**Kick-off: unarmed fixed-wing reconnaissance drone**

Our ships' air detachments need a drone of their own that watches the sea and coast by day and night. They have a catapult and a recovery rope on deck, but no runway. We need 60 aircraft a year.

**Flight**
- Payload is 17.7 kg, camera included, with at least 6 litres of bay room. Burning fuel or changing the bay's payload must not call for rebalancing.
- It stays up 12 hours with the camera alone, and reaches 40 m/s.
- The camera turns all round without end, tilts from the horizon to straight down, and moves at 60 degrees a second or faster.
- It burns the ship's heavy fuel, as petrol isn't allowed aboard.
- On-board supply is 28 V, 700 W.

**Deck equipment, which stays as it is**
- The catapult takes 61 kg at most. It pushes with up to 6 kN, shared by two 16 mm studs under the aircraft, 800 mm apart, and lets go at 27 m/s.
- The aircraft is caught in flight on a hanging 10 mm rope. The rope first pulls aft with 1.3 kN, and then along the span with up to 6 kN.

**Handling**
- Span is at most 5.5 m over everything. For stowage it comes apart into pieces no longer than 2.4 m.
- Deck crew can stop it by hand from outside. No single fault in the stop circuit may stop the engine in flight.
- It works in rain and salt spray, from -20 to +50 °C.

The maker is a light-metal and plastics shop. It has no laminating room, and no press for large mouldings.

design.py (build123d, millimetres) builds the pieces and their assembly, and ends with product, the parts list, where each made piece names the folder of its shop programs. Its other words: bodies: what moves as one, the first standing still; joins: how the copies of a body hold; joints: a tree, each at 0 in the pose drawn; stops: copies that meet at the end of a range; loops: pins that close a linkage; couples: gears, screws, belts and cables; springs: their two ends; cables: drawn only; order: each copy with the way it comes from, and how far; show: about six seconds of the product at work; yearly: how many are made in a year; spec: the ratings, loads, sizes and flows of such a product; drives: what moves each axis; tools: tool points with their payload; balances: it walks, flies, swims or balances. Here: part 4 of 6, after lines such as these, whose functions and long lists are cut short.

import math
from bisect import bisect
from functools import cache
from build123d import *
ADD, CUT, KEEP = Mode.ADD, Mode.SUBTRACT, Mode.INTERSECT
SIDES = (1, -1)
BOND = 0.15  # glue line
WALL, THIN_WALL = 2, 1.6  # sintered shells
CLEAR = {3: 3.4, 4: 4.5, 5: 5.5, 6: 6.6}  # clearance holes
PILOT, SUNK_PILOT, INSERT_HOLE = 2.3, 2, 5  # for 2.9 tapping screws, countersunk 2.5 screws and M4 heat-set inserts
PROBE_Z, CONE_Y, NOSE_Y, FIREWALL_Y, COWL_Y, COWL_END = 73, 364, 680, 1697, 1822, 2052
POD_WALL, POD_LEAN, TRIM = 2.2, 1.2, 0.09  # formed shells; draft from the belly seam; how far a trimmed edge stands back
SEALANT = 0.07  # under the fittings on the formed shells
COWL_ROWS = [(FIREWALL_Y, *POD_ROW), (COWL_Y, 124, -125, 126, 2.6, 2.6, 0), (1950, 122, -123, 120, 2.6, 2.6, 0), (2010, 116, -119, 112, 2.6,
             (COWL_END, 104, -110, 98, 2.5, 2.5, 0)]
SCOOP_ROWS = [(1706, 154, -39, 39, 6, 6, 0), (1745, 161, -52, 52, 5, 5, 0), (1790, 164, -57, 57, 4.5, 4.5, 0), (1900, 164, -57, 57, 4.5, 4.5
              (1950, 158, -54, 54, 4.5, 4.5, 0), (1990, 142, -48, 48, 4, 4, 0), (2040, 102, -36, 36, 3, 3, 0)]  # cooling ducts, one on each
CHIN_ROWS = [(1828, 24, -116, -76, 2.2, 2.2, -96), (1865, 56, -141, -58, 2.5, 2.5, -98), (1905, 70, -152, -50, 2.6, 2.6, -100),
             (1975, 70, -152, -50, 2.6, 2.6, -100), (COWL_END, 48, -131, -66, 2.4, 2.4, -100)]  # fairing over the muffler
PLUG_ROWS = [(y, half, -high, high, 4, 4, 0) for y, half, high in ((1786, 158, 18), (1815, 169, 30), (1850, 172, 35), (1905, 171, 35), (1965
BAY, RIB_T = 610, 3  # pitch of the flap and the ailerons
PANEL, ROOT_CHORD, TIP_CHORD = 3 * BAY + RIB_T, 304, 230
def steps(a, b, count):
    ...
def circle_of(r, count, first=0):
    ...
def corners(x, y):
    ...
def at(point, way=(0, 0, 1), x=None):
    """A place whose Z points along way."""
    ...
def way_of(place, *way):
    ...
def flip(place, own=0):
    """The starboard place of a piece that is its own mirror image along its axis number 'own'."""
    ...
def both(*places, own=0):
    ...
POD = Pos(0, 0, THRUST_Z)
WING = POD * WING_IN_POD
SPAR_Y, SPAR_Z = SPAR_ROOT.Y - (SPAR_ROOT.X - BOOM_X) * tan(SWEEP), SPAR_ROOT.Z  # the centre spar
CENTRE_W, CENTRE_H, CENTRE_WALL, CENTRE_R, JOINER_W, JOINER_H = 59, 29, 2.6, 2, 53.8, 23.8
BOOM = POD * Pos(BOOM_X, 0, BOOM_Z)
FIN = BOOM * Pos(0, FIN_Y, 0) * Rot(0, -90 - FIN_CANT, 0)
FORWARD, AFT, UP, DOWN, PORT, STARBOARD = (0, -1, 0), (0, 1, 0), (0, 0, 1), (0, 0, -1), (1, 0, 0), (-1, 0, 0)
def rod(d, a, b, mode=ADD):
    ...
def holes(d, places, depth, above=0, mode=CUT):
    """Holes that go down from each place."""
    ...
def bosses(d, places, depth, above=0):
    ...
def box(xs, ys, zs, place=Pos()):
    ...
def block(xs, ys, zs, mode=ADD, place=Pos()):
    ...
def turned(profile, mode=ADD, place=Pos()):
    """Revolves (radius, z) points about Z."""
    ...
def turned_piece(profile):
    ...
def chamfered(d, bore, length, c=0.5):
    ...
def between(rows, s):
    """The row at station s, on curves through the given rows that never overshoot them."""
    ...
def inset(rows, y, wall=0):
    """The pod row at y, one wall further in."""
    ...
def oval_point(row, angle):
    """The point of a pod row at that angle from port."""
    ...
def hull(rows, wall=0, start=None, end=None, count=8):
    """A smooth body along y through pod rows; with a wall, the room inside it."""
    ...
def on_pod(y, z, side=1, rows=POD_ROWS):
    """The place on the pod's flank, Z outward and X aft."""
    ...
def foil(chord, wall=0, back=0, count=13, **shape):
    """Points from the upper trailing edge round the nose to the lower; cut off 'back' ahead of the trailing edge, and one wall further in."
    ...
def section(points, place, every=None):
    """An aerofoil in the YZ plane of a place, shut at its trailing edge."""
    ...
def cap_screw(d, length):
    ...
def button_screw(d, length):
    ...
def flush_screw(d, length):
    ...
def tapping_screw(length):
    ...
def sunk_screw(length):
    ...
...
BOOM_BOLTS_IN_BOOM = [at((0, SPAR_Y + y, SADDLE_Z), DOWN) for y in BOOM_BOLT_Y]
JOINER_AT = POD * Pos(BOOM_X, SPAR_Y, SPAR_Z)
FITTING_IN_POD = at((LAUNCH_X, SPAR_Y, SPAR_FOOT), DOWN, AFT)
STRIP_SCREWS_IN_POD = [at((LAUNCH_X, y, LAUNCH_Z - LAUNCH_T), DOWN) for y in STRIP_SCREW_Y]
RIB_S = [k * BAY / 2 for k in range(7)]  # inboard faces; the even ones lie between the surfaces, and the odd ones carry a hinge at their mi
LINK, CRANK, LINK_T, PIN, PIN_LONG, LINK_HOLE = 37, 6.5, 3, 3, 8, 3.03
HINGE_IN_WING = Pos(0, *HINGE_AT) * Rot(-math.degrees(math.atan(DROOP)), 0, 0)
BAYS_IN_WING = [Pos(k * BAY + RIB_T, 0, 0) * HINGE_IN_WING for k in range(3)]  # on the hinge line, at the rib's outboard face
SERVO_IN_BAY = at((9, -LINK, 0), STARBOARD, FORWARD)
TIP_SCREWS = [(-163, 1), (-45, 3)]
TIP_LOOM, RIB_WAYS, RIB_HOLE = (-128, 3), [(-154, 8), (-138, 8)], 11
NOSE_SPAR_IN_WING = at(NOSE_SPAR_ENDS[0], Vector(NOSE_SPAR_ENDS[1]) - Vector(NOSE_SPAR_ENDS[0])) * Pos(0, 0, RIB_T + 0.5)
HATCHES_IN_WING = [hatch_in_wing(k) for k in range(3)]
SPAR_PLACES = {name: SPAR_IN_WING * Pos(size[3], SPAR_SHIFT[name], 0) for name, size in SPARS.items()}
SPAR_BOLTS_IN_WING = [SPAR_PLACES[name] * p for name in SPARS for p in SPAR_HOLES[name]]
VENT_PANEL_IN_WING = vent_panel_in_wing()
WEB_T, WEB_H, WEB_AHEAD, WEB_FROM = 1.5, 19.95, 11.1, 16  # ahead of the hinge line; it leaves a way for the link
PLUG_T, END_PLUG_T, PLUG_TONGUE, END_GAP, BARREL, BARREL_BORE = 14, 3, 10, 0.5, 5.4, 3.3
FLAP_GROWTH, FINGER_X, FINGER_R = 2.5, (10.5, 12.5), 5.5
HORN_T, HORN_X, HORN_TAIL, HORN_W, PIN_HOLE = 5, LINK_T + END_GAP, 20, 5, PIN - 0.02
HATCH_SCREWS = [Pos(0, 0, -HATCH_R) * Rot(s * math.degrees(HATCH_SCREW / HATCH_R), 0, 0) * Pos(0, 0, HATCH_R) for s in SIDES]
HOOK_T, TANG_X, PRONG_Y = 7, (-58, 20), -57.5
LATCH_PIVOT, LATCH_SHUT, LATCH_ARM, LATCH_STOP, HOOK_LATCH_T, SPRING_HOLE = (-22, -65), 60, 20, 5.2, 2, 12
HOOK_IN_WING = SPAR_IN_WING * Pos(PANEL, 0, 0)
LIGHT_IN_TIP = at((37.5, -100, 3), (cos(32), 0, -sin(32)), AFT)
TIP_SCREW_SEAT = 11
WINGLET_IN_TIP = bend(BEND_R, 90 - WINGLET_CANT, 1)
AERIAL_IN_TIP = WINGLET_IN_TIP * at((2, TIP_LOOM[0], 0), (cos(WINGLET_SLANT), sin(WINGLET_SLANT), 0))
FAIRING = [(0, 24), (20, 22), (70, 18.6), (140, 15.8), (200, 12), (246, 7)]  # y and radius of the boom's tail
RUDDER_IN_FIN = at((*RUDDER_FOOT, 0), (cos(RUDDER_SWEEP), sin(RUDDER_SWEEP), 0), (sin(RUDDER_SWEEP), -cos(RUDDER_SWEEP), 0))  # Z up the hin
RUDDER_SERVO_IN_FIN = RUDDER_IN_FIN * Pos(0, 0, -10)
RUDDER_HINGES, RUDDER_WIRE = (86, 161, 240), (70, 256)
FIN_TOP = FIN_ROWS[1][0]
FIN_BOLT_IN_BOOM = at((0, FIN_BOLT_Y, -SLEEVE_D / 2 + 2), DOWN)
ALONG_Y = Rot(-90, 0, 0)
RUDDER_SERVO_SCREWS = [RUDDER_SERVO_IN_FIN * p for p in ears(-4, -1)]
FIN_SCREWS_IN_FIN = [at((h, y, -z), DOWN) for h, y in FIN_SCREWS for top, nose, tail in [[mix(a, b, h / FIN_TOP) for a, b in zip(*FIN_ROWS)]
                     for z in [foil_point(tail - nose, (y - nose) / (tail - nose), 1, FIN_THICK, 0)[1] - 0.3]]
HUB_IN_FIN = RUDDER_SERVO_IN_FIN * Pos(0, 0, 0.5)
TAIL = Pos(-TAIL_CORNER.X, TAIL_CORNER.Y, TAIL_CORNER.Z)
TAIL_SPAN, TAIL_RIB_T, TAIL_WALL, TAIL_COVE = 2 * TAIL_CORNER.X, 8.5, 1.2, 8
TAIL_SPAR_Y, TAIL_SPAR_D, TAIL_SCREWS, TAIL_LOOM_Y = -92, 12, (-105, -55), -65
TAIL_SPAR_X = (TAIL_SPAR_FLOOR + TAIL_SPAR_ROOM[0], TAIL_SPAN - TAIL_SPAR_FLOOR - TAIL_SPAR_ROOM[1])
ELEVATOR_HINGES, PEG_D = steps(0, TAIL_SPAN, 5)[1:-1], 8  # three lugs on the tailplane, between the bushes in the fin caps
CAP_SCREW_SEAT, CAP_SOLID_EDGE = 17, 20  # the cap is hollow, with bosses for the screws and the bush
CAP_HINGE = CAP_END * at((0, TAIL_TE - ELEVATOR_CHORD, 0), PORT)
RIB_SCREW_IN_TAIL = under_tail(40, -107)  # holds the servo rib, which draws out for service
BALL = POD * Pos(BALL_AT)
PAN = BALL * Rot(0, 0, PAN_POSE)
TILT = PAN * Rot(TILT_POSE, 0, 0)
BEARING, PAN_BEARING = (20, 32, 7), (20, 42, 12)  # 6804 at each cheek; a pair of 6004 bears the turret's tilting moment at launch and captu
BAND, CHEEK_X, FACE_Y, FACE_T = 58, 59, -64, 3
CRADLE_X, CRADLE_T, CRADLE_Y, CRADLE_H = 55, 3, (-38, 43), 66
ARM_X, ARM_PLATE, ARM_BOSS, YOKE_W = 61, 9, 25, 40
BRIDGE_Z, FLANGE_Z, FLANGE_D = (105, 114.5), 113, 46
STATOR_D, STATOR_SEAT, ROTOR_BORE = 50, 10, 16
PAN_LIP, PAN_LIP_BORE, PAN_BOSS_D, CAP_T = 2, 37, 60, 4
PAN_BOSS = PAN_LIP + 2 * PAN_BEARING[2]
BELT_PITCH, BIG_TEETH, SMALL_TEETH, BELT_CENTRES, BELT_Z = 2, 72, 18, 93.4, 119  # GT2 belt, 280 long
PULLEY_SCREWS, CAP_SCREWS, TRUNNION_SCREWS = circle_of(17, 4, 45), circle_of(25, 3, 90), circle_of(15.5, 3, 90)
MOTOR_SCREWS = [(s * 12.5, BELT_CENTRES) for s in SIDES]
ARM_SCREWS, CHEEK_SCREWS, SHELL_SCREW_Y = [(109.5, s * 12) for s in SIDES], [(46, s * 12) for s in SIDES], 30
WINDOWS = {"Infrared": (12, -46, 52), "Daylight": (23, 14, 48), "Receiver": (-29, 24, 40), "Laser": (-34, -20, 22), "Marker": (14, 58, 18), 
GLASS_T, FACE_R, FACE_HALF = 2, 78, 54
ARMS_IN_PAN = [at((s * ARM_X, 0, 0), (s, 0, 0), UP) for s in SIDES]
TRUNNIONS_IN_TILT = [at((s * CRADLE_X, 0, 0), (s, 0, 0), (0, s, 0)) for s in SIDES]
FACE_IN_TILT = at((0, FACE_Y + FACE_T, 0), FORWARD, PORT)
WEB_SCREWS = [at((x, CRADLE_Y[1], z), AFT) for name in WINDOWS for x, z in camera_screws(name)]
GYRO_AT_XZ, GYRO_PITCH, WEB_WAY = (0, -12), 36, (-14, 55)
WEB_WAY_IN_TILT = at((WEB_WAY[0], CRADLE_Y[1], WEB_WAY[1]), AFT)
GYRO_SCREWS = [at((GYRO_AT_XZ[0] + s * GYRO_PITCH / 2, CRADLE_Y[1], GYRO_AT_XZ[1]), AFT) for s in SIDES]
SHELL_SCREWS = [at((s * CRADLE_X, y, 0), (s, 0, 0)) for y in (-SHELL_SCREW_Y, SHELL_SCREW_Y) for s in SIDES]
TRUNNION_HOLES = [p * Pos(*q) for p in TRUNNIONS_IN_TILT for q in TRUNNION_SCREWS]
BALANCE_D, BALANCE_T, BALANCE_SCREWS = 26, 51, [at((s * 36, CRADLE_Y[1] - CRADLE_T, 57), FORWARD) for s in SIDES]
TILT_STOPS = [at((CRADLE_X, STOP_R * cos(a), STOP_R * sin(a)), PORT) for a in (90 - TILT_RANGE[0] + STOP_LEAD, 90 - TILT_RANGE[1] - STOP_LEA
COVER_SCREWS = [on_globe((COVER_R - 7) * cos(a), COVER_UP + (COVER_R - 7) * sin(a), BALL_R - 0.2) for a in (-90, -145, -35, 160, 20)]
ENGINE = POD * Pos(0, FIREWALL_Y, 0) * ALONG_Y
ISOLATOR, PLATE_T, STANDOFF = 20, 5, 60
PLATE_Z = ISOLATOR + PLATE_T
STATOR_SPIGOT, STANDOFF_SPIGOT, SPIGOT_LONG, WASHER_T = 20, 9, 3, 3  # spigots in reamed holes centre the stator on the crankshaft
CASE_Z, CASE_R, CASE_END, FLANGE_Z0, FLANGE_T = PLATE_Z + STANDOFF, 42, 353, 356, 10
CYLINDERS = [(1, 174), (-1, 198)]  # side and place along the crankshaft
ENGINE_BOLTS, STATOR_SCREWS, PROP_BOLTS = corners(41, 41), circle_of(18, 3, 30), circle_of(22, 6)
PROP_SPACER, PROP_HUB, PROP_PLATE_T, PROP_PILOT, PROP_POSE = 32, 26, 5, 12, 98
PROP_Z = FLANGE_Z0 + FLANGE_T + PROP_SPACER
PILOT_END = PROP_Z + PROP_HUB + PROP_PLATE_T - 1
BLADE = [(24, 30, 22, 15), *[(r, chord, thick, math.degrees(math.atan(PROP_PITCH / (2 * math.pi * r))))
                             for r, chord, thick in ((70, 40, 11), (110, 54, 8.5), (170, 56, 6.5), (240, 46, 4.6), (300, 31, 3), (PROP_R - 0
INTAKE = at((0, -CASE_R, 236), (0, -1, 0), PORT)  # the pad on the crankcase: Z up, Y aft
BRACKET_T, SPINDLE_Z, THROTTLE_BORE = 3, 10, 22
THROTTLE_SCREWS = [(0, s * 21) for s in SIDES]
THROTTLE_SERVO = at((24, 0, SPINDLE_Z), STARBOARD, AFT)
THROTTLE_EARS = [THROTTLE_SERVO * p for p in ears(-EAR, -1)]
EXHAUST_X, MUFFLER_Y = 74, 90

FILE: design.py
CRANK_SENSOR = at((0, 4 - CASE_R, 112), (0, -1, 0))
EXHAUST_SCREWS = [at((s * EXHAUST_X, 39, z + k * 22), AFT) for s, z in CYLINDERS for k in SIDES]
FIN_X, HEAD_X, FIN_HALF, PLUG_CAP_D = 50, 126, 39, 18  # first cooling fin; cylinder head; half the fins' width
HEADS = [at((side * HEAD_X, 0, z), (side, 0, 0), (0, 0, side)) for side, z in CYLINDERS]  # Z outward, Y up
SHROUD_SCREWS = [(s * 20, 0) for s in SIDES]
HEAD_HOLES = [head * Pos(*p) for head in HEADS for p in SHROUD_SCREWS]
BACKPLATE_HOLES = [at((*p, CASE_Z), DOWN) for p in ENGINE_BOLTS]
INTAKE_HOLES = [INTAKE * Pos(*p) for p in THROTTLE_SCREWS]
FLANGE_HOLES = [Pos(*p, FLANGE_Z0 + FLANGE_T) for p in PROP_BOLTS]


def make_engine():
    with BuildPart() as engine:
        with BuildSketch(Plane.XY.offset(CASE_Z)):
            RectangleRounded(100, 100, 10)
        extrude(amount=12)
        turned([(0, CASE_Z), (CASE_R - 4, CASE_Z), (CASE_R - 4, 125), (CASE_R, 132), (CASE_R, 262), (28, 285), (22, CASE_END), (0, CASE_END)])
        block((-17, 17), (-28, 28), (-10, 0), place=INTAKE)
        barrels = [at((0, 0, z), (side, 0, 0), UP) for side, z in CYLINDERS]
        bosses(56, barrels, 0, HEAD_X)
        bosses(PLUG_CAP_D, barrels, 0, 148)
        bosses(12, [CRANK_SENSOR], 2, 16)
        add([Solid.extrude(window(2 * FIN_HALF, -FIN_HALF, FIN_HALF, 14), (0, 0, 2.5)).moved(barrel * Pos(0, 0, x)) for barrel in barrels for x in range(FIN_X, HEAD_X, 8)]
            + [box((side * EXHAUST_X - 15, side * EXHAUST_X + 15), (20, 39), (z - 29, z + 29)) for side, z in CYLINDERS])  # cooling fins and exhaust ports
        holes(20.1, [Pos(0, 0, CASE_END)], CASE_END)
        holes(6, BACKPLATE_HOLES, 12)
        holes(STANDOFF_SPIGOT, BACKPLATE_HOLES, SPIGOT_LONG + 0.5)
        holes(4, INTAKE_HOLES + EXHAUST_SCREWS, 12)
        holes(4, HEAD_HOLES, 8)
        holes(THROTTLE_BORE, [INTAKE], 15)
    return engine.part


# Shroud, duct and duct wall are TIG-welded into one, and ride on the engine, clear of the cowl
SHROUD_T, SHROUD_HALF, SHROUD_LONG, SHROUD_DEEP = 0.8, FIN_HALF + 1.5, 2 * FIN_HALF + 4, HEAD_X - FIN_X + 1
EXHAUST_WINDOW, WELD_GAP = (60, 32), 0.15  # the window lies round the exhaust flange
DUCT_MOUTH = (14, 119, 145, 27)  # station, inboard side, outboard side, half height
DUCTS = [Pos(), Rot(0, 0, 180)]  # X outboard


def make_cooling_shroud():
    """Z = 0 lies on the cylinder head, and Y is up. Turned round, it serves the other side."""
    with BuildPart() as shroud:
        with BuildSketch(Plane.YZ):
            add(window(2 * (SHROUD_HALF + SHROUD_T), -2 * SHROUD_DEEP, SHROUD_T, 2 * SHROUD_T))
            add(window(2 * SHROUD_HALF, -2 * SHROUD_DEEP, 0, SHROUD_T), mode=CUT)
            split(bisect_by=Plane.XZ.offset(SHROUD_DEEP), keep=Keep.BOTTOM)
        extrude(amount=SHROUD_LONG / 2, both=True)
        with BuildSketch(Plane.XZ):
            with Locations((0, EXHAUST_X - HEAD_X)):
                RectangleRounded(*EXHAUST_WINDOW, 2)
        extrude(amount=SHROUD_HALF + 2, mode=CUT)
        through(PLUG_CAP_D + 4, [(0, 0)], SHROUD_T)
        through(CLEAR[4], SHROUD_SCREWS, SHROUD_T)
    return shroud.part


def duct_ends(k):
    """A duct widens from the scoop's mouth to the whole face of the fins."""
    return DUCT_MOUTH, (CYLINDERS[k][1] - SHROUD_LONG / 2 - WELD_GAP, HEAD_X - SHROUD_DEEP, HEAD_X + SHROUD_T, SHROUD_HALF + SHROUD_T)


def funnel(k, wall):
    (z0, in0, out0, half0), (z1, in1, out1, half1) = duct_ends(k)
    with BuildPart() as body:
        with BuildSketch(Plane.XZ):
            Polygon((in0, z0), (out0 - wall, z0), (out1 - wall, z1), (in1, z1), align=None)
        extrude(amount=half1, both=True)
        with BuildSketch(Plane.YZ):
            Polygon((wall - half0, z0), (half0 - wall, z0), (half1 - wall, z1), (wall - half1, z1), align=None)
        extrude(amount=out0, mode=Mode.INTERSECT)
        fillet(body.faces().sort_by(Axis.X)[-1].edges().sort_by(Axis.Z)[1:3], 2 * SHROUD_T - wall)
    return body.part


def cooling_duct(k):
    """A tapered channel, open inboard."""
    with BuildPart() as channel:
        add(funnel(k, 0))
        add(funnel(k, SHROUD_T), mode=CUT)
    return channel.part


def duct_wall_place(k):
    (z0, in0, *_), (z1, in1, *_) = duct_ends(k)
    return DUCTS[k] * at((in0, 0, z0), (z1 - z0, 0, in0 - in1), (in1 - in0, 0, z1 - z0))


def duct_wall(k):
    """It closes the channel, between its flanges."""
    (z0, in0, _, half0), (z1, in1, _, half1) = duct_ends(k)
    length, narrow, wide = math.hypot(z1 - z0, in0 - in1), half0 - SHROUD_T - WELD_GAP, half1 - SHROUD_T - WELD_GAP
    with BuildPart() as wall:
        with BuildSketch():
            Polygon((0, -narrow), (length, -wide), (length, wide), (0, narrow), align=None)
        extrude(amount=SHROUD_T)
    return wall.part


def make_port_duct():
    return cooling_duct(0)


def make_starboard_duct():
    return cooling_duct(1)


def make_port_duct_wall():
    return duct_wall(0)


def make_starboard_duct_wall():
    return duct_wall(1)


ROTOR_Z = PLATE_Z + 31  # the generator rotor's web


def make_crankshaft():
    with BuildPart() as crank:
        turned([(0, ROTOR_Z - 9), (6, ROTOR_Z - 9), (6, ROTOR_Z + 0.5), (7.5, ROTOR_Z + 0.5), (7.5, ROTOR_Z + 22), (10, ROTOR_Z + 22), (10, FLANGE_Z0), (30, FLANGE_Z0),
                (30, FLANGE_Z0 + FLANGE_T), (PROP_PILOT / 2 - 0.02, FLANGE_Z0 + FLANGE_T), (PROP_PILOT / 2 - 0.02, PILOT_END), (0, PILOT_END)])
        block((6.5, 9), (-8, 8), (ROTOR_Z, ROTOR_Z + 22), CUT)  # flat for the generator
        holes(5, FLANGE_HOLES, FLANGE_T)
    return crank.part


STATOR_FEET = [at((*p, 0), DOWN) for p in STATOR_SCREWS]


def make_generator_stator():
    with BuildPart() as stator:
        r = STATOR_SPIGOT / 2 - 0.015
        turned([(6, -SPIGOT_LONG), (r - 0.5, -SPIGOT_LONG), (r, 0.5 - SPIGOT_LONG), (r, 0), (24, 0), (24, 6), (38, 6), (38, 28), (12, 28), (12, 3), (6, 3)])
        for k in range(12):
            block((27, 40), (-2, 2), (5, 29), CUT, Rot(0, 0, 30 * k))
        holes(4, STATOR_FEET, 10)
    return stator.part


def make_generator_rotor():
    with BuildPart() as rotor:
        turned([(7.52, 0), (38.7, 0), (38.7, -26), (45, -26), (45, 4), (13, 4), (13, 22), (7.52, 22)])
        block((6.52, 8), (-4, 4), (0, 22))
        through(12, circle_of(26, 6), 4)
    return rotor.part


def make_engine_plate():
    with BuildPart() as plate:
        with BuildSketch():
            RectangleRounded(136, 136, 13)
            with PolarLocations(45, 4):
                SlotOverall(54, 30, rotation=90, mode=CUT)
        extrude(amount=PLATE_T)
        through(CLEAR[6], MOUNTS, PLATE_T)
        through(STANDOFF_SPIGOT, ENGINE_BOLTS, PLATE_T)
        through(CLEAR[4], STATOR_SCREWS, PLATE_T)
        through(STATOR_SPIGOT, [(0, 0)], PLATE_T)
    return plate.part


ISOLATOR_ENDS = [Pos(0, 0, ISOLATOR), at((0, 0, 0), DOWN)]


def make_isolator():
    with BuildPart() as mount:
        turned([(0, 0), (12.5, 0), (12.5, 2), (11, 7), (11, ISOLATOR - 7), (12.5, ISOLATOR - 2), (12.5, ISOLATOR), (0, ISOLATOR)])
        holes(6, ISOLATOR_ENDS, 9)
    return mount.part


STANDOFF_END = [(CLEAR[6] / 2, -SPIGOT_LONG), (STANDOFF_SPIGOT / 2 - 0.35, -SPIGOT_LONG), (STANDOFF_SPIGOT / 2 - 0.025, 0.325 - SPIGOT_LONG), (STANDOFF_SPIGOT / 2 - 0.025, 0), (7, 0)]


def make_engine_standoff():
    return turned_piece(STANDOFF_END + [(r, STANDOFF - z) for r, z in STANDOFF_END[::-1]])


def make_muffler():
    with BuildPart() as muffler:
        with BuildSketch(Plane.XY.offset(168)):
            with Locations((0, MUFFLER_Y)):
                SlotOverall(92, 62)
        extrude(amount=120)
        fillet(muffler.edges().filter_by(Plane.XY), 12)
        for side, z in CYLINDERS:
            x = side * EXHAUST_X
            block((x - 14, x + 14), (39, 43), (z - 28, z + 28))
            rod(24, (x, 40, z), (x, 62, z))
            add(Solid.make_sphere(12.5).moved(Pos(x, 62, z)))
            rod(23, (x, 62, z), (side * 22, MUFFLER_Y - 2, 200))
        rod(22, (0, MUFFLER_Y, 280), (0, MUFFLER_Y, 360))
        rod(19, (0, MUFFLER_Y, 270), (0, MUFFLER_Y, 361), CUT)
        holes(CLEAR[4], EXHAUST_SCREWS, 0, 5)
    return muffler.part


def make_throttle_bracket():
    with BuildPart() as bracket:
        with BuildSketch() as outline:
            Polygon((-17, -28), (17, -28), (24, -12), (82, -12), (82, 44), (24, 44), (17, 28), (-17, 28), align=None)
            fillet(outline.vertices(), 5)
        extrude(amount=BRACKET_T)
        through(THROTTLE_BORE, [(0, 0)], BRACKET_T)
        through(CLEAR[4], THROTTLE_SCREWS, BRACKET_T)
        through(3, [(p.position.X, p.position.Y) for p in THROTTLE_EARS], BRACKET_T)
    return bracket.part


def make_throttle_body():
    """With its injector and air filter."""
    with BuildPart() as body:
        block((-17, 17), (-27, 27), (BRACKET_T, BRACKET_T + 3))
        block((-17, 17), (-15, 15), (BRACKET_T, 26))
        turned([(0, 25), (15, 25), (15, 30), (17, 32), (17, 54), (14, 58), (0, 58)])
        rod(10, (-12, 0, 21), (-34, 0, 21))
        holes(THROTTLE_BORE, [Pos(0, 0, 50)], 50)
        rod(4.06, (-17, 0, SPINDLE_Z), (17, 0, SPINDLE_Z), CUT)
        through(CLEAR[4], THROTTLE_SCREWS, BRACKET_T + 3)
    return body.part


def make_butterfly():
    with BuildPart() as valve:
        rod(4, (-17, 0, SPINDLE_Z), (17.5, 0, SPINDLE_Z))
        rod(9, (17.2, 0, SPINDLE_Z), (23.5, 0, SPINDLE_Z))
        bosses(THROTTLE_BORE - 0.4, [Pos(0, 0, SPINDLE_Z + 0.5)], 1)
        with BuildSketch(Plane(THROTTLE_SERVO)):
            RegularPolygon(SPLINE / 2, 6, major_radius=False)
        extrude(amount=SPLINE_LONG + 0.2, mode=CUT)
    return valve.part


SERVO_SPACER = SPINDLE_Z - EAR - BRACKET_T


def make_servo_spacer():
    return tube(6, 1.4, SERVO_SPACER)


SPACER_PROFILE, SPACER_HOLES, SPACER_HOLE = chamfered(58, PROP_PILOT, PROP_SPACER), circle_of(19, 6, 30), 11
SPINNER_LONG, DOG_D, DOG_HEX, SPINNER_SCREWS, SPINNER_SEAT = 45, 18, 12, circle_of(22, 2, 30), 4
DOG_END = PROP_PLATE_T + SPINNER_LONG
PLATE_PROFILE = [*chamfered(64, PROP_PILOT, PROP_PLATE_T)[:5], (DOG_D / 2, PROP_PLATE_T), (DOG_D / 2, DOG_END - 0.5), (DOG_D / 2 - 0.5, DOG_END), (PROP_PILOT / 2, DOG_END)]
DOG_FROM = DOG_END - 16


def make_propeller_spacer():
    with BuildPart() as spacer:
        turned(SPACER_PROFILE)
        through(CLEAR[5], PROP_BOLTS, PROP_SPACER)
        through(SPACER_HOLE, SPACER_HOLES, PROP_SPACER)
    return spacer.part


def make_propeller_plate():
    """Its stem takes the starter's key, so that the spinner carries no torque."""
    with BuildPart() as plate:
        turned(PLATE_PROFILE)
        with BuildSketch(Plane.XY.offset(DOG_FROM)):
            RegularPolygon(DOG_HEX / 2 + 0.05, 6, major_radius=False)
        extrude(amount=DOG_END - DOG_FROM, mode=CUT)
        through(CLEAR[5], PROP_BOLTS, PROP_PLATE_T)
        through(3, SPINNER_SCREWS, PROP_PLATE_T)
    return plate.part


def make_propeller():
    def blade_section(r):
        _, chord, thick, angle = between(BLADE, r)
        return section(foil(chord, count=7, thick=(thick - 0.8) / chord, droop=0), Pos(r, 0, PROP_HUB / 2) * Rot(angle, 0, 0) * Pos(0, chord / 2, 0))

    blade = Solid.make_loft([blade_section(r) for r in steps(BLADE[0][0], BLADE[-1][0], 11)])
    with BuildPart() as propeller:
        rod(64, (0, 0, 0), (0, 0, PROP_HUB))
        add([blade, blade.moved(Rot(0, 0, 180))])
        through(PROP_PILOT, [(0, 0)], PROP_HUB)
        through(CLEAR[5], PROP_BOLTS, PROP_HUB)
    return propeller.part


def make_spinner():
    bore, seats = DOG_D / 2 + 0.2, [Pos(*p, SPINNER_SEAT) for p in SPINNER_SCREWS]

    def dome(points):
        with BuildSketch(Plane.XZ) as half:
            with BuildLine():
                side = Spline(*points)
                Polyline(side @ 1, (0, points[-1][1]), (0, 0), side @ 0)
            make_face()
        return Solid.revolve(half.sketch.face(), 360, Axis.Z)

    with BuildPart() as room:
        add(dome([(30, 0), (27.1, 16.4), (18.5, 33.6), (11, 40.5)]))
        holes(9.4, seats, SPINNER_SEAT, SPINNER_LONG)
    with BuildPart() as spinner:
        add(dome([(32, 0), (29, 17), (20, 35), (bore + 1, SPINNER_LONG)]))
        add(room.part, mode=CUT)
        rod(2 * bore, (0, 0, 0), (0, 0, SPINNER_LONG), CUT)
        holes(CLEAR[3], seats, SPINNER_SEAT)
        holes(6.2, seats, 0, SPINNER_LONG)
    return spinner.part


# ---- Cowl: a ring on the firewall, then two pairs of halves; each is screwed to tabs of the one ahead
MIDDLE_COWL_Y, COWL_SEAM, COWL_GAP, TAB_T = 1760, 0.5, 1.5, 6.5
REAR_COWL_WALL = 1.5  # the formed rear halves are only a fairing
COWL_SCREWS_IN_POD = [at((x, FIREWALL_Y + 5, z), AFT) for x, z in COWL_SCREWS]
COWL_ROOMS = [(rows, rows[0][0] - 0.2, rows[-1][0] + 0.2) for rows in (COWL_ROWS, SCOOP_ROWS, CHIN_ROWS, PLUG_ROWS)]  # rows, start, end
SCOOP_SLITS, COWL_DRAIN_Y = ((1712, 1732), 34.5, 5), 1738  # ends, height and width of the slits in the scoops' lips
CHIN_INLETS, CHIN_INLET_D = [at((x, 1862, -136), (0, -0.5, -0.87)) for x in (-19, 0, 19)], 14


def cowl_screws(y, flanks, ends, proud):
    """The screws of one station, each with the rows of the face that it sits on: on both flanks, and at the top (1) or bottom (-1)."""
    _, _, bottom, top, *_ = inset(COWL_ROWS, y)
    return ([(on_pod(y, z, s, rows) * Pos(0, 0, proud), rows) for z, rows in flanks for s in SIDES]
            + [(at((0, y, top if s > 0 else bottom), (0, 0, s), AFT) * Pos(0, 0, proud), COWL_ROWS) for s in ends])


MIDDLE_SCREWS = cowl_screws(1771, ((68, COWL_ROWS), (9, SCOOP_ROWS), (-66, COWL_ROWS)), (-1,), 0.15)

REAR_SCREWS = cowl_screws(1836, ((9, PLUG_ROWS), (-66, COWL_ROWS)), SIDES, 0.35)  # the formed wall is a little full here


def in_half(screws, side):
    return [screw for screw in screws if side * screw[0].position.Z > 0]


def cowl_hole_places(side, screws=REAR_SCREWS):
    return [place for place, _ in in_half(screws, side)]


@cache
def cowl_shell(wall):
    with BuildPart() as cowl:
        add([hull(rows) for rows, _, _ in COWL_ROOMS])
        for rows, start, end in COWL_ROOMS:
            add(hull(rows, wall, start, end), mode=CUT)
    return cowl.part


def cowl_tabs(screws, seam, over=WALL):
    """Each reaches from the wall ahead of the seam to under its screw, where the wall 'over' lies on it."""
    for place, rows in screws:
        start = seam - 10 - place.position.Y
        for wall, end in ((over + 0.2, 6), (WALL / 2, start + 10)):
            with BuildPart(mode=Mode.PRIVATE) as tab:
                add(hull(rows, wall, seam - 14, seam + 26, 4))
                block((start, end), (-6, 6), (-WALL - TAB_T, 3), KEEP, place)
            add(tab.part)
    holes(PILOT, [place for place, _ in screws], 11)


def scoop_slit(side, up):
    """Level as seen from the side, and cut square through the wall."""
    ends, z, width = SCOOP_SLITS
    front, middle, rear = (on_pod(y, up * z, side, SCOOP_ROWS) for y in steps(*ends, 3))
    along = rear.position - front.position
    with BuildSketch(Plane((front.position + rear.position) / 2, along, along.cross(way_of(middle, 0, 1, 0)))) as slit:
        Rectangle(along.length, width)
    return slit.sketch


def make_front_cowl():
    floor, slits = inset(COWL_ROWS, COWL_DRAIN_Y)[2], [scoop_slit(*corner) for corner in corners(1, 1)]
    lugs = []
    for screw, angle in zip(COWL_SCREWS_IN_POD, range(45, 360, 90)):
        reach = oval_point(inset(COWL_ROWS, FIREWALL_Y + 5, WALL / 2), angle) - screw.position
        lugs.append(box((-7, reach.length), (-7, 7), (-5, 0), at(screw.position, AFT, reach)))
    with BuildPart() as cowl:
        add(cowl_shell(WALL))
        block((-200, 200), (FIREWALL_Y, MIDDLE_COWL_Y), (-200, 200), KEEP)
        add(lugs)
        holes(CLEAR[4], COWL_SCREWS_IN_POD, 5)
        for slit in slits:
            extrude(slit, amount=3 * WALL, both=True, mode=CUT)
        turned([(0, 1), (15, 1), (15, -4), (12, -7), (0, -7)], place=Pos(0, COWL_DRAIN_Y, floor))
        holes(8, [Pos(0, COWL_DRAIN_Y, floor)], 8, 4)
        cowl_tabs(MIDDLE_SCREWS, MIDDLE_COWL_Y)
    return cowl.part


def cowl_half(side, ys, screws, wall=WALL):
    add(cowl_shell(wall))
    block((-200, 200), ys, sorted((side * COWL_SEAM / 2, side * 200)), KEEP)
    holes(3.2, cowl_hole_places(side, screws), 4, 1)


def middle_cowl(side):
    with BuildPart() as cowl:
        cowl_half(side, (MIDDLE_COWL_Y + COWL_SEAM, COWL_Y), MIDDLE_SCREWS)
        cowl_tabs(in_half(REAR_SCREWS, side), COWL_Y, REAR_COWL_WALL)
    return cowl.part


def make_upper_middle_cowl():
    return middle_cowl(1)


def make_lower_middle_cowl():
    return middle_cowl(-1)


def rear_cowl(side):
    with BuildPart() as cowl:
        cowl_half(side, (COWL_Y + COWL_GAP, COWL_END - 1), REAR_SCREWS, REAR_COWL_WALL)
        if side < 0:
            holes(CHIN_INLET_D, CHIN_INLETS, 8, 8)
    return cowl.part


def make_upper_cowl():
    return rear_cowl(1)


def make_lower_cowl():
    return rear_cowl(-1)


MAT_T, MAT_Y, MAT_TOP = 1.5, (1845, 2046), -60


def make_heat_mat():
    """Lines the lower cowl beside and under the exhaust pipes and the muffler."""
    rooms = COWL_ROOMS[:3:2]
    with BuildPart() as mat:
        add([hull(rows, REAR_COWL_WALL + BOND / 2, start, end) for rows, start, end in rooms])
        block((-130, 130), MAT_Y, (-160, MAT_TOP), KEEP)
        for rows, start, end in rooms:
            add(hull(rows, REAR_COWL_WALL + BOND / 2 + MAT_T, start, end), mode=CUT)
        holes(CHIN_INLET_D + 1, CHIN_INLETS, 10, 8)
    return mat.part


# ================================================================ Where each copy stands: port copies first
def within(frame, places):
    return [frame * p for p in places]


def along_x(frame, x=0, y=0, z=0):
    return frame * at((x, y, z), PORT)


def each_bay(place, own=0, tail=True):
    """The six wing surfaces, then the elevator."""
    return both(*[WING * bay * place for bay in BAYS_IN_WING], own=own) + [TAIL * place] * tail


def each_servo(place=Pos()):
    """The seven servos with links, the two rudders' and the throttle's."""
    return each_bay(SERVO_IN_BAY * place, 1) + both(FIN * RUDDER_SERVO_IN_FIN * place, own=1) + [ENGINE * INTAKE * THROTTLE_SERVO * place]


RIBS = ["Root rib", "Flap rib", "Inner hinge rib", "Middle rib", "Outer hinge rib", "Aileron rib", "Tip rib"]
SPINNING = ENGINE * Rot(0, 0, PROP_POSE)
TIP, HOOK = WING * Pos(PANEL, 0, 0), WING * HOOK_IN_WING
LATCH = HOOK * Pos(*LATCH_PIVOT, HOOK_T / 2)
DECK, ARMS, TRUNNIONS = BALL * Pos(0, 0, DECK_Z), within(PAN, ARMS_IN_PAN), within(TILT, TRUNNIONS_IN_TILT)
CHEEKS = [PAN, PAN * Rot(0, 0, 180)]
UNDER_TRAY = TRAYS["avionics"][2] - TRAY_T
BOARD = POD * at((0, BOARD_Y, UNDER_TRAY - BOARD_LIFT), DOWN, STARBOARD)
FAN = FRAME_AT["bay"] * Pos(0, FAN_Z, BAY_FRAME_T)
THROTTLE = ENGINE * INTAKE
GLASSES = {"Infrared window": ["Infrared"], "Daylight window": ["Daylight"], "Receiver window": ["Receiver"], "Laser window": ["Laser"], "Marker window": ["Marker", "Pointer"]}
CAMERAS = {"Infrared camera": ["Infrared"], "Daylight camera": ["Daylight"], "Rangefinder receiver": ["Receiver"], "Rangefinder laser": ["Laser"], "Infrared marker": ["Marker", "Pointer"]}
HANDED = {"strake": POD, "root panel": POD, "pylon": POD, "upper skin": WING, "lower skin": WING, "core": WING, "wing tip": TIP, "fin root": FIN, "servo cover": FIN, "fin cap": FIN * Pos(FIN_TOP, 0, 0)}


def tray_face(points, side):
    """On the avionics tray's top (1) or underside (-1), Z away from it."""
    return [POD * at((*p, UNDER_TRAY + TRAY_T * (side > 0)), (0, 0, side)) for p in points]


def unit_screws(*units):
    return [place for name in units for place in tray_face(unit_holes(name), -TRAY_UNITS[name][0])]


def in_frame(frame, points):
    return [FRAME_AT[frame] * Pos(*p) for p in points]


CLEATS, REAR_CLEATS = (both(*[POD * at((LONGERON_IN, y, 0), (0, 0, -way), STARBOARD) for y, way in heels], own=2) for heels in (CLEAT_Y[:2], CLEAT_Y[2:]))
KEY = POD * Pos(0, SPAR_Y, KEY_Z)
TRAY_SCREWS = both(*[POD * at((LONGERON_X, y, TRAY_SCREW_Z), PORT) for *_, stations in TRAYS.values() for y in stations])
WEIGHT = POD * Pos(0, WEIGHT_Y, 0) * Rot(90, 0, 0)
WING_EARS = [p for pair in zip(*(each_bay(SERVO_IN_BAY * ear, tail=False) for ear in ears(EAR))) for p in pair]

AT = {
    **{name: [POD] for name in ("Upper shell", "Belly shell", "Fuel tank", "Belly panel", "Belly blister", "Air filter", "Nose shell", "Nose cone", "Front cowl", "Upper middle cowl", "Lower middle cowl",
                                "Upper cowl", "Lower cowl", "Heat mat")},
    **{f"Port {name}": [place] for name, place in HANDED.items()}, **{f"Starboard {name}": [flip(place)] for name, place in HANDED.items()},
    "Front frame": [FRAME_AT["front"]], "Bay frame": [FRAME_AT["bay"]], "Main frame": [FRAME_AT["main"]], "Rear frame": [FRAME_AT["rear"]], "Firewall": [FRAME_AT["firewall"]],
    "Longeron": both(POD * Pos(LONGERON_X - LONGERON_T / 2, LONGERON_Y[0], 0), own=2),
    "Cleat": CLEATS + REAR_CLEATS, "Cleat screw": [cleat * p for cleat in CLEATS + REAR_CLEATS for p in CLEAT_SEATS],
    "Frame screw": [cleat * p * Pos(0, 0, FRAME_T) for cleat in CLEATS for p in CLEAT_THREADS],
    "Tank stop": [POD * at((0, REAR_FRAME_Y + REAR_FRAME_T, STOP_TOP), STARBOARD, AFT)], "Stop screw": [FRAME_AT["rear"] * Pos(*p, REAR_FRAME_T) for p in CLEAT_HOLES],
    "Wing bracket": both(POD * at((LONGERON_IN - FOOT_T, SPAR_Y, 0), PORT, AFT)), "Bracket screw": both(*[POD * at((LONGERON_X, SPAR_Y + y, FOOT_SCREW_Z), PORT) for y in FOOT_SCREWS]),
    "Spar key": [KEY], "Key pin": [KEY * Pos(x, 0, -CENTRE_WALL) for x in KEY_PINS], "Arch screw": [FRAME_AT["main"] * Pos(*p, MAIN_FRAME_T) for p in MAIN_FRAME_SCREWS],
    "Latch plate": both(*within(POD, LATCHES_IN_POD)),
    "Latch screw": both(*within(POD, LATCH_SCREWS_IN_POD[1:])), "Latch bush": both(*[POD * p * Pos(0, 0, -LATCH_T) for p in LATCH_SCREWS_IN_POD[1:]]),
    "Nose latch screw": both(POD * LATCH_SCREWS_IN_POD[0]),
    **{name: [POD * port] for name, port in zip(TANK_FITTINGS, TANK_PORTS)},
    "Tank bushing": [POD * port * at((0, 0, 0), DOWN) for port in TANK_PORTS],
    "Tank pad": within(POD, PADS_IN_POD), "Side pad": within(POD, SIDE_PADS_IN_POD),
    "Grommet": in_frame("firewall", (FUEL_WAY, GENERATOR_WAY)), "Bay grommet": in_frame("bay", FRAME_WAYS["bay"]) + [POD * Pos(*p, UNDER_TRAY) for p in TRAY_WAYS],
    "Frame grommet": in_frame("rear", FRAME_WAYS["rear"]), "Long grommet": in_frame("main", FRAME_WAYS["main"]),
    "Rib grommet": both(*[along_x(WING, s, *p) for s in RIB_S[1:6] for p in RIB_WAYS]) + [TILT * WEB_WAY_IN_TILT * Pos(0, 0, -CRADLE_T)],
    "Spray grommet": [POD * at((x, SPRAY_WALL_Y + WALL, z), FORWARD) for x, z in SPRAY_WAYS],
    "Module plug": [FRAME_AT["front"] * Pos(*NOSE_PLUG, FRAME_T), FRAME_AT["firewall"] * at((*ENGINE_PLUG, 0), DOWN), *both(WING * at((0, *LOOM_AT), STARBOARD))],
    **{name: [POD * wall_unit_in_pod(name)] for name in WALL_UNITS},
    "Ear screw": [POD * ear for name in FLAT_UNITS for ear in ears_in_pod(name, WALL_EAR)],
    "Battery rail": within(POD, ears_in_pod("Battery", -RAIL_T / 2)), "Battery screw": within(POD, ears_in_pod("Battery", WALL_EAR)),
    "Fan": [FAN], "Fan screw": [FRAME_AT["bay"] * Pos(*p, BAY_FRAME_T + FAN_T) for p in FAN_SCREWS], "Fan nut": [FRAME_AT["bay"] * at((*p, 0), DOWN) for p in FAN_SCREWS],
    **{f"{name.title()} tray": [POD * Pos(0, 0, size[2])] for name, size in TRAYS.items()},
    "Tray screw": TRAY_SCREWS, "Tray nut": [p * at((0, 0, -LONGERON_T - TRAY_T), DOWN) for p in TRAY_SCREWS],
    "Payload nut": [POD * Pos(*p, TRAYS["payload"][2]) for p in PAYLOAD_NUTS],
    **{name: [POD * unit_in_pod(name)] for name in TRAY_UNITS},
    "Damper": tray_face(unit_holes("Autopilot"), 1), "Damper screw": unit_screws("Autopilot"), "Unit screw": unit_screws(*list(TRAY_UNITS)[1:]),
    "Relay aerial": tray_face(RELAY_AERIALS, -1), "Aerial nut": tray_face(RELAY_AERIALS, 1),
    "Power board": [BOARD], "Board post": [p * Pos(0, 0, -TRAY_T) for p in tray_face(BOARD_POSTS, -1)], "Board screw": [BOARD * Pos(*p, BOARD_T) for p in BOARD_HOLES],
    **{name: [POD * place] for name, place in zip(("Ground socket", "Data socket", "Fuel coupling"), SOCKETS_IN_POD)}, "Stop button": [POD * BUTTON_IN_POD],
    "Payload socket": [POD * PAYLOAD_SOCKET_IN_POD * Pos(0, 0, -2 * SEALANT)],
    "Panel nut": [POD * p * at((0, 0, -POD_WALL - 0.2), DOWN, PORT) for p in (*SOCKETS_IN_POD, BUTTON_IN_POD)] + [POD * PAYLOAD_SOCKET_IN_POD * at((0, 0, -BAY_FRAME_T), DOWN, PORT)],
    "Socket cover": within(POD, SOCKETS_IN_POD), "Cover pivot": [POD * p * Pos(0, 0, 4.5) for p in PIVOTS_IN_POD],
    "Cover nut": [POD * p * at((0, 0, -POD_WALL - 0.12), DOWN) for p in PIVOTS_IN_POD],
    "Side plate": [POD * SIDE_PLATE_IN_POD * Pos(0, 0, 0.1)],
    "Front blister": [POD * BLISTERS_IN_POD[0]], "Rear blister": [POD * BLISTERS_IN_POD[1]], "Satellite antenna": within(POD, BLISTERS_IN_POD),
    "Belly screw": within(POD, BELLY_SCREWS_IN_POD),
    "Nose insert": within(POD, NOSE_SCREWS_IN_POD), "Nose stud": within(POD, NOSE_SCREWS_IN_POD[:2]), "Nose screw": [POD * p * Pos(0, 0, FRAME_T) for p in NOSE_SCREWS_IN_POD[2:]],
    "Trim weight": [WEIGHT * Pos(0, 0, k * WEIGHT_T) for k in range(WEIGHTS)], "Weight insert": within(POD, WEIGHT_SCREWS_IN_POD),
    "Weight bolt": [WEIGHT * Pos(*p, WEIGHTS * WEIGHT_T) for p in WEIGHT_SCREWS], "Cone screw": within(POD, CONE_SCREWS_IN_POD),
    **{name: [POD * Pos(0, PROBE_FROM, PROBE_Z) * ALONG_Y] for name in ("Probe sleeve", "Probe bush")}, "Pitot tube": [POD * Pos(0, 0, PROBE_Z) * ALONG_Y],
    "Hose nipple": [POD * Pos(0, y, z) * ALONG_Y for y, z in ((PITOT_END - 10, PROBE_Z), (PROBE_TO + CHAMBER, STATIC_Z))],

    "Centre spar": [POD * Pos(0, SPAR_Y, SPAR_Z)],
    "Joiner": both(JOINER_AT, own=2),
    "Launch fitting": both(POD * FITTING_IN_POD, own=1), "Launch bolt": both(POD * FITTING_IN_POD * Pos(0, 0, FITTING_T)),
    "Launch strip": both(POD * at((LAUNCH_X, STRIP_FROM, LAUNCH_Z), DOWN, AFT), own=1), "Strip screw": both(*within(POD, STRIP_SCREWS_IN_POD)),
    **{name: both(WING * at((s, 0, 0), PORT, AFT), own=2)[:1] + [flip(WING * at((s + RIB_T, 0, 0), PORT, AFT), 2)] for name, s in zip(RIBS, RIB_S)},
    **{name: both(WING * place, own=1) for name, place in SPAR_PLACES.items()},
    "Vent panel": [WING * VENT_PANEL_IN_WING], "Nose spar": both(WING * NOSE_SPAR_IN_WING), "Wing hinge rod": both(along_x(WING * HINGE_IN_WING)),
    "Wing bolt": both(*within(WING, SPAR_BOLTS_IN_WING[:2])), "Rear web": each_bay(Pos(WEB_FROM, -WEB_AHEAD, 0), 2, False),
    "Flap": each_bay(Pos(END_GAP + PLUG_T, 0, 0), 2, False), "Flap crank": each_bay(Pos(END_GAP, 0, 0), 2, False),
    "Flap plug": each_bay(Pos(BAY - RIB_T - FLAP_GROWTH, 0, 0) * Rot(0, 180, 0), 2, False),
    "Horn": [p * Pos(0, 0, -HORN_T / 2) for p in each_bay(at((END_GAP + HORN_X + HORN_T / 2, 0, 0), STARBOARD, UP), 2)],
    "Crank pin": each_bay(at((END_GAP, 0, CRANK), PORT)), "Arm pin": each_bay(at((0.3, -LINK, CRANK), PORT)),
    "Link": each_bay(at((END_GAP, 0, CRANK), PORT, FORWARD), 1), "Servo arm": each_bay(at((2 * END_GAP + LINK_T, -LINK, 0), PORT, UP), 1),
    "Servo": each_servo(), "Servo output": each_servo(),
    "Port servo tray": each_bay(Pos(), 0, False)[:3], "Starboard servo tray": each_bay(Pos(), 0, False)[3:],
    "Servo screw": WING_EARS[::2] + [TAIL * SERVO_IN_BAY * ear for ear in ears(EAR)], "Spacer screw": WING_EARS[1::2],
    "Hatch ring": both(*within(WING, HATCHES_IN_WING), own=1), "Servo hatch": both(*within(WING, HATCHES_IN_WING)),
    "Hatch screw": both(*[WING * hatch * p for hatch in HATCHES_IN_WING for p in HATCH_SCREWS]),
    "Hook": both(HOOK, own=2), "Hook bolt": both(*within(WING, SPAR_BOLTS_IN_WING[2:])),
    "Hook latch": both(LATCH * Pos(0, 0, 0.1) * Rot(0, 0, LATCH_SHUT), own=2)[:1] + [flip(LATCH * Pos(0, 0, 0.1 + HOOK_LATCH_T) * Rot(0, 0, LATCH_SHUT), 2)],
    "Latch pivot": both(LATCH), "Latch stop": both(LATCH * Pos(-LATCH_STOP, 0, -HOOK_T + 0.5)),
    "Port latch spring": [LATCH], "Starboard latch spring": [flip(LATCH)],
    "Tip screw": both(*[along_x(TIP, TIP_SCREW_SEAT, *p) for p in TIP_SCREWS]),
    "Winglet": both(TIP * WINGLET_IN_TIP, own=2), "Winglet aerial": both(TIP * AERIAL_IN_TIP),
    "Port light": [TIP * LIGHT_IN_TIP], "Starboard light": [flip(TIP * LIGHT_IN_TIP, 1)], "Light screw": both(TIP * LIGHT_IN_TIP * Pos(38, 0, 1.5)),

    "Boom": both(BOOM), "Boom bolt": both(*within(BOOM, BOOM_BOLTS_IN_BOOM)), "Boom sleeve": both(BOOM),
    **{name: both(BOOM * BOOM_PLUG_IN_BOOM, own=1) for name in ("Boom cap", "Boom plug", "Boom socket")},
    "Boom saddle": both(BOOM * at((0, SADDLE_FROM, 0), FORWARD, PORT)),
    "Fin bolt": both(BOOM * FIN_BOLT_IN_BOOM), "Fin insert": both(BOOM * FIN_BOLT_IN_BOOM * Pos(0, 0, -5.5)),
    "Fin": both(FIN, own=2), "Rudder": both(FIN, own=2), "Rudder hub": both(FIN * HUB_IN_FIN, own=1),
    "Rudder pin": both(FIN * RUDDER_IN_FIN * Pos(0, 0, RUDDER_WIRE[0])),
    "Fin screw": both(*within(FIN, FIN_SCREWS_IN_FIN)), "Rudder servo screw": both(*within(FIN, RUDDER_SERVO_SCREWS)),
    "Static wick": both(FIN * Pos(0, FAIRING[-1][0], 0) * ALONG_Y),
    "Tailplane": [TAIL * Pos(TAIL_RIB_T, 0, 0)], "Servo rib": [TAIL], "Tail rib": [TAIL * Pos(TAIL_SPAN, 0, 0) * Rot(0, 180, 0)], "Tail spar": [along_x(TAIL, TAIL_SPAR_X[0], TAIL_SPAR_Y)],
    "Elevator": [TAIL * Pos(END_GAP + PLUG_T, 0, 0)], "Elevator crank": [TAIL * Pos(END_GAP, 0, 0)], "Elevator hinge": [TAIL * Pos(x, 0, 0) for x in ELEVATOR_HINGES],
    "Elevator plug": [TAIL * Pos(TAIL_SPAN - END_GAP, 0, 0) * Rot(0, 180, 0)], "Elevator rod": [along_x(TAIL, -7.5)],
    "Hinge bush": both(HANDED["fin cap"] * CAP_HINGE * Rot(180, 0, 0)), "Rib screw": [TAIL * RIB_SCREW_IN_TAIL], "Cap screw": both(*[along_x(TAIL, TAIL_SPAN + CAP_SCREW_SEAT, y) for y in TAIL_SCREWS]),

    "Turret deck": [DECK], "Deck screw": within(POD, DECK_SCREWS_IN_POD),

    "Pan shaft": [PAN * Pos(0, 0, FLANGE_Z)], "Circlip": [PAN * Pos(0, 0, DECK_Z + PAN_BOSS)],
    **{name: [DECK * Pos(0, 0, PAN_LIP + k * PAN_BEARING[2]) for k in (0, 1)] for name in ("Pan outer ring", "Pan inner ring")},
    **{name: [arm * Pos(0, 0, 2) for arm in ARMS] for name in ("Outer ring", "Inner ring")},
    "Bearing cap": [DECK * Pos(0, 0, PAN_BOSS)], **{name: [DECK * Pos(0, 0, PAN_BOSS + CAP_T)] for name in ("Slip ring", "Slip ring rotor")},
    "Slip ring screw": [DECK * Pos(*p, PAN_BOSS + CAP_T + 2) for p in CAP_SCREWS],
    "Pan pulley": [PAN * Pos(0, 0, BELT_Z)], "Pulley screw": [PAN * Pos(*p, BELT_Z + 5) for p in PULLEY_SCREWS],
    "Pan pinion": [BALL * Pos(0, BELT_CENTRES, BELT_Z)], "Pan belt": [BALL * Pos(0, 0, BELT_Z)],
    **{name: [DECK * Pos(0, BELT_CENTRES, DECK_T)] for name in ("Pan motor", "Pan motor shaft")},
    "Motor screw": [DECK * at((*p, 0), DOWN) for p in MOTOR_SCREWS],
    "Yoke bridge": [PAN * Pos(0, 0, BRIDGE_Z[0])], "Yoke arm": ARMS, "Arm screw": [arm * Pos(*p, ARM_PLATE) for arm in ARMS for p in ARM_SCREWS],
    "Trunnion": TRUNNIONS, "Trunnion screw": [TILT * p * Pos(0, 0, 3) for p in TRUNNION_HOLES],
    "Encoder stator": [ARMS[0] * Pos(0, 0, STATOR_SEAT)], "Encoder rotor": [ARMS[0] * Pos(0, 0, STATOR_SEAT)],
    "Tilt stator": [ARMS[1] * Pos(0, 0, STATOR_SEAT)], "Tilt rotor": [ARMS[1] * Pos(0, 0, STATOR_SEAT)],
    **{name: [TILT] for name in ("Camera cradle", "Ball front", "Ball rear")},
    "Shell screw": [TILT * p * Pos(0, 0, BAND - 0.4 - CRADLE_X) for p in SHELL_SCREWS],
    **{name: [TILT * at((WINDOWS[w][0], CRADLE_Y[1] - CRADLE_T, WINDOWS[w][1]), FORWARD, PORT) for w in windows] for name, windows in CAMERAS.items()},
    "Camera screw": within(TILT, WEB_SCREWS), "Tilt stop": within(TILT, TILT_STOPS),
    "Balance weight": within(TILT, BALANCE_SCREWS), "Balance screw": [TILT * p * Pos(0, 0, BALANCE_T) for p in BALANCE_SCREWS],
    "Gyro": [TILT * at((GYRO_AT_XZ[0], CRADLE_Y[1], GYRO_AT_XZ[1]), AFT, PORT)], "Gyro screw": [TILT * p * Pos(0, 0, 2) for p in GYRO_SCREWS],
    "Face plate": [TILT * FACE_IN_TILT],
    **{name: [TILT * FACE_IN_TILT * Pos(*WINDOWS[w][:2], FACE_T - GLASS_T) for w in windows] for name, windows in GLASSES.items()},
    "Cheek": CHEEKS, "Cheek cover": CHEEKS, "Cheek screw": [arm * Pos(*p, ARM_PLATE + 3) for arm in ARMS for p in CHEEK_SCREWS],
    "Cover screw": [cheek * p for cheek in CHEEKS for p in COVER_SCREWS],

    "Engine": [ENGINE], "Muffler": [ENGINE], "Muffler screw": [ENGINE * p * Pos(0, 0, 4) for p in EXHAUST_SCREWS],
    "Cooling shroud": within(ENGINE, HEADS), "Shroud screw": [ENGINE * p * Pos(0, 0, SHROUD_T) for p in HEAD_HOLES],
    "Port duct": [ENGINE * DUCTS[0]], "Starboard duct": [ENGINE * DUCTS[1]], "Port duct wall": [ENGINE * duct_wall_place(0)], "Starboard duct wall": [ENGINE * duct_wall_place(1)],
    "Crankshaft": [SPINNING], "Generator rotor": [SPINNING * Pos(0, 0, ROTOR_Z)], "Rotor nut": [SPINNING * Pos(0, 0, ROTOR_Z - 6)],
    "Generator stator": [ENGINE * Pos(0, 0, PLATE_Z)], "Stator screw": [ENGINE * at((*p, ISOLATOR), DOWN) for p in STATOR_SCREWS],
    "Engine plate": [ENGINE * Pos(0, 0, ISOLATOR)], "Isolator": [ENGINE * Pos(*p) for p in MOUNTS],
    "Isolator screw": [ENGINE * Pos(*p, PLATE_Z) for p in MOUNTS] + [ENGINE * at((*p, -FRAME_T), DOWN) for p in MOUNTS],
    "Engine standoff": [ENGINE * Pos(*p, PLATE_Z) for p in ENGINE_BOLTS], "Engine washer": [ENGINE * at((*p, ISOLATOR), DOWN) for p in ENGINE_BOLTS],
    "Engine bolt": [ENGINE * at((*p, ISOLATOR - WASHER_T), DOWN) for p in ENGINE_BOLTS],
    **{name: [THROTTLE] for name in ("Throttle bracket", "Throttle body", "Butterfly")},
    "Throttle screw": [THROTTLE * Pos(*p, BRACKET_T + 3) for p in THROTTLE_SCREWS],
    "Servo spacer": [THROTTLE * Pos(p.position.X, p.position.Y, BRACKET_T) for p in THROTTLE_EARS] + each_bay(SERVO_IN_BAY * ears(-SERVO_HALF)[1], tail=False),
    "Throttle servo screw": [THROTTLE * Pos(p.position.X, p.position.Y, SPINDLE_Z + EAR) for p in THROTTLE_EARS],
    "Propeller spacer": [SPINNING * Pos(0, 0, FLANGE_Z0 + FLANGE_T)], "Propeller": [SPINNING * Pos(0, 0, PROP_Z)], "Propeller plate": [SPINNING * Pos(0, 0, PROP_Z + PROP_HUB)],
    "Propeller bolt": [SPINNING * Pos(*p, PROP_Z + PROP_HUB + PROP_PLATE_T) for p in PROP_BOLTS],
    "Spinner": [SPINNING * Pos(0, 0, PROP_Z + PROP_HUB + PROP_PLATE_T)], "Spinner screw": [SPINNING * Pos(*p, PROP_Z + PROP_HUB + PROP_PLATE_T + SPINNER_SEAT) for p in SPINNER_SCREWS],
    "Cowl bolt": within(POD, COWL_SCREWS_IN_POD), "Cowl screw": [POD * place for place, _ in MIDDLE_SCREWS + REAR_SCREWS],
}

# Standard screws, by where they serve: standard, diameter, length. Those that go into metal have a dry nylon locking patch; no liquid threadlocker is used, as it cracks PC
SCREWS = {
    "Latch screw": ("ISO7380", 3, 8), "Nose latch screw": ("TAPPING", 2.9, 9.5), "Ear screw": ("ISO7380", 3, 8), "Tray screw": ("ISO10642", 4, 10),
    "Cleat screw": ("ISO7380", 4, 8), "Frame screw": ("ISO7380", 4, 8), "Fan screw": ("ISO7380", 4, 30), "Weight bolt": ("ISO4762", 5, 35), "Cone screw": ("SUNK", 2.5, 10),
    "Damper screw": ("ISO7380", 3, 6), "Unit screw": ("ISO7380", 3, 8), "Board screw": ("ISO7380", 3, 8), "Cover pivot": ("ISO7380", 3, 12),
    "Belly screw": ("TAPPING", 2.9, 9.5), "Nose screw": ("ISO4762", 4, 12), "Launch bolt": ("ISO7380", 6, 25),
    "Strip screw": ("TAPPING", 2.9, 13), "Wing bolt": ("ISO4762", 6, 16), "Servo screw": ("TAPPING", 2.9, 9.5), "Hatch screw": ("SUNK", 2.5, 8),
    "Hook bolt": ("ISO7380", 6, 16), "Tip screw": ("ISO4762", 3, 14), "Light screw": ("TAPPING", 2.9, 9.5), "Boom bolt": ("ISO4762", 5, 20),
    "Fin bolt": ("ISO7380", 4, 12), "Fin screw": ("SUNK", 2.5, 10), "Rudder servo screw": ("TAPPING", 2.9, 13), "Cap screw": ("TAPPING", 2.9, 25),
    "Deck screw": ("ISO4762", 4, 12), "Slip ring screw": ("ISO7380", 3, 14), "Pulley screw": ("ISO4762", 3, 18), "Motor screw": ("ISO7380", 3, 8),
    "Arm screw": ("ISO7380", 4, 16), "Trunnion screw": ("ISO7380", 3, 6), "Shell screw": ("ISO7380", 3, 6), "Camera screw": ("ISO7380", 3, 8),
    "Gyro screw": ("ISO7380", 3, 6), "Cheek screw": ("ISO7380", 3, 12), "Cover screw": ("SUNK", 2.5, 8), "Muffler screw": ("ISO4762", 4, 12),
    "Stator screw": ("ISO4762", 4, 12), "Isolator screw": ("ISO4762", 6, 12), "Engine bolt": ("ISO4762", 6, 80), "Throttle screw": ("ISO4762", 4, 16),
    "Throttle servo screw": ("ISO7380", 3, 12), "Propeller bolt": ("ISO4762", 5, 70), "Spinner screw": ("ISO4762", 3, 8), "Cowl bolt": ("ISO4762", 4, 12),
    "Cowl screw": ("TAPPING", 2.9, 9.5), "Rib screw": ("SUNK", 2.5, 8), "Spacer screw": ("FORMING", 3, 14), "Balance screw": ("ISO4762", 4, 55),
    "Bracket screw": ("ISO10642", 4, 12), "Arch screw": ("ISO7380", 4, 12), "Stop screw": ("ISO7380", 4, 12), "Shroud screw": ("ISO7380", 4, 8),
    "Battery screw": ("ISO7380", 3, 14)}


def copies(name, piece=None):
    """The copies of a piece, or of a standard screw, in their places."""
    if piece is None:
        kind, d, length = SCREWS[name]
        keyed = {"ISO4762": cap_screw, "ISO7380": button_screw, "ISO10642": flush_screw, "FORMING": button_screw}
        piece = keyed[kind](d, length) if kind in keyed else {"TAPPING": tapping_screw, "SUNK": sunk_screw}[kind](length)
    return [place * piece for place in AT[name]]


if __name__ == "__main__":
    assembly = Compound(children=[
        AT["Upper shell"][0] * make_upper_shell(),  # Upper shell-1
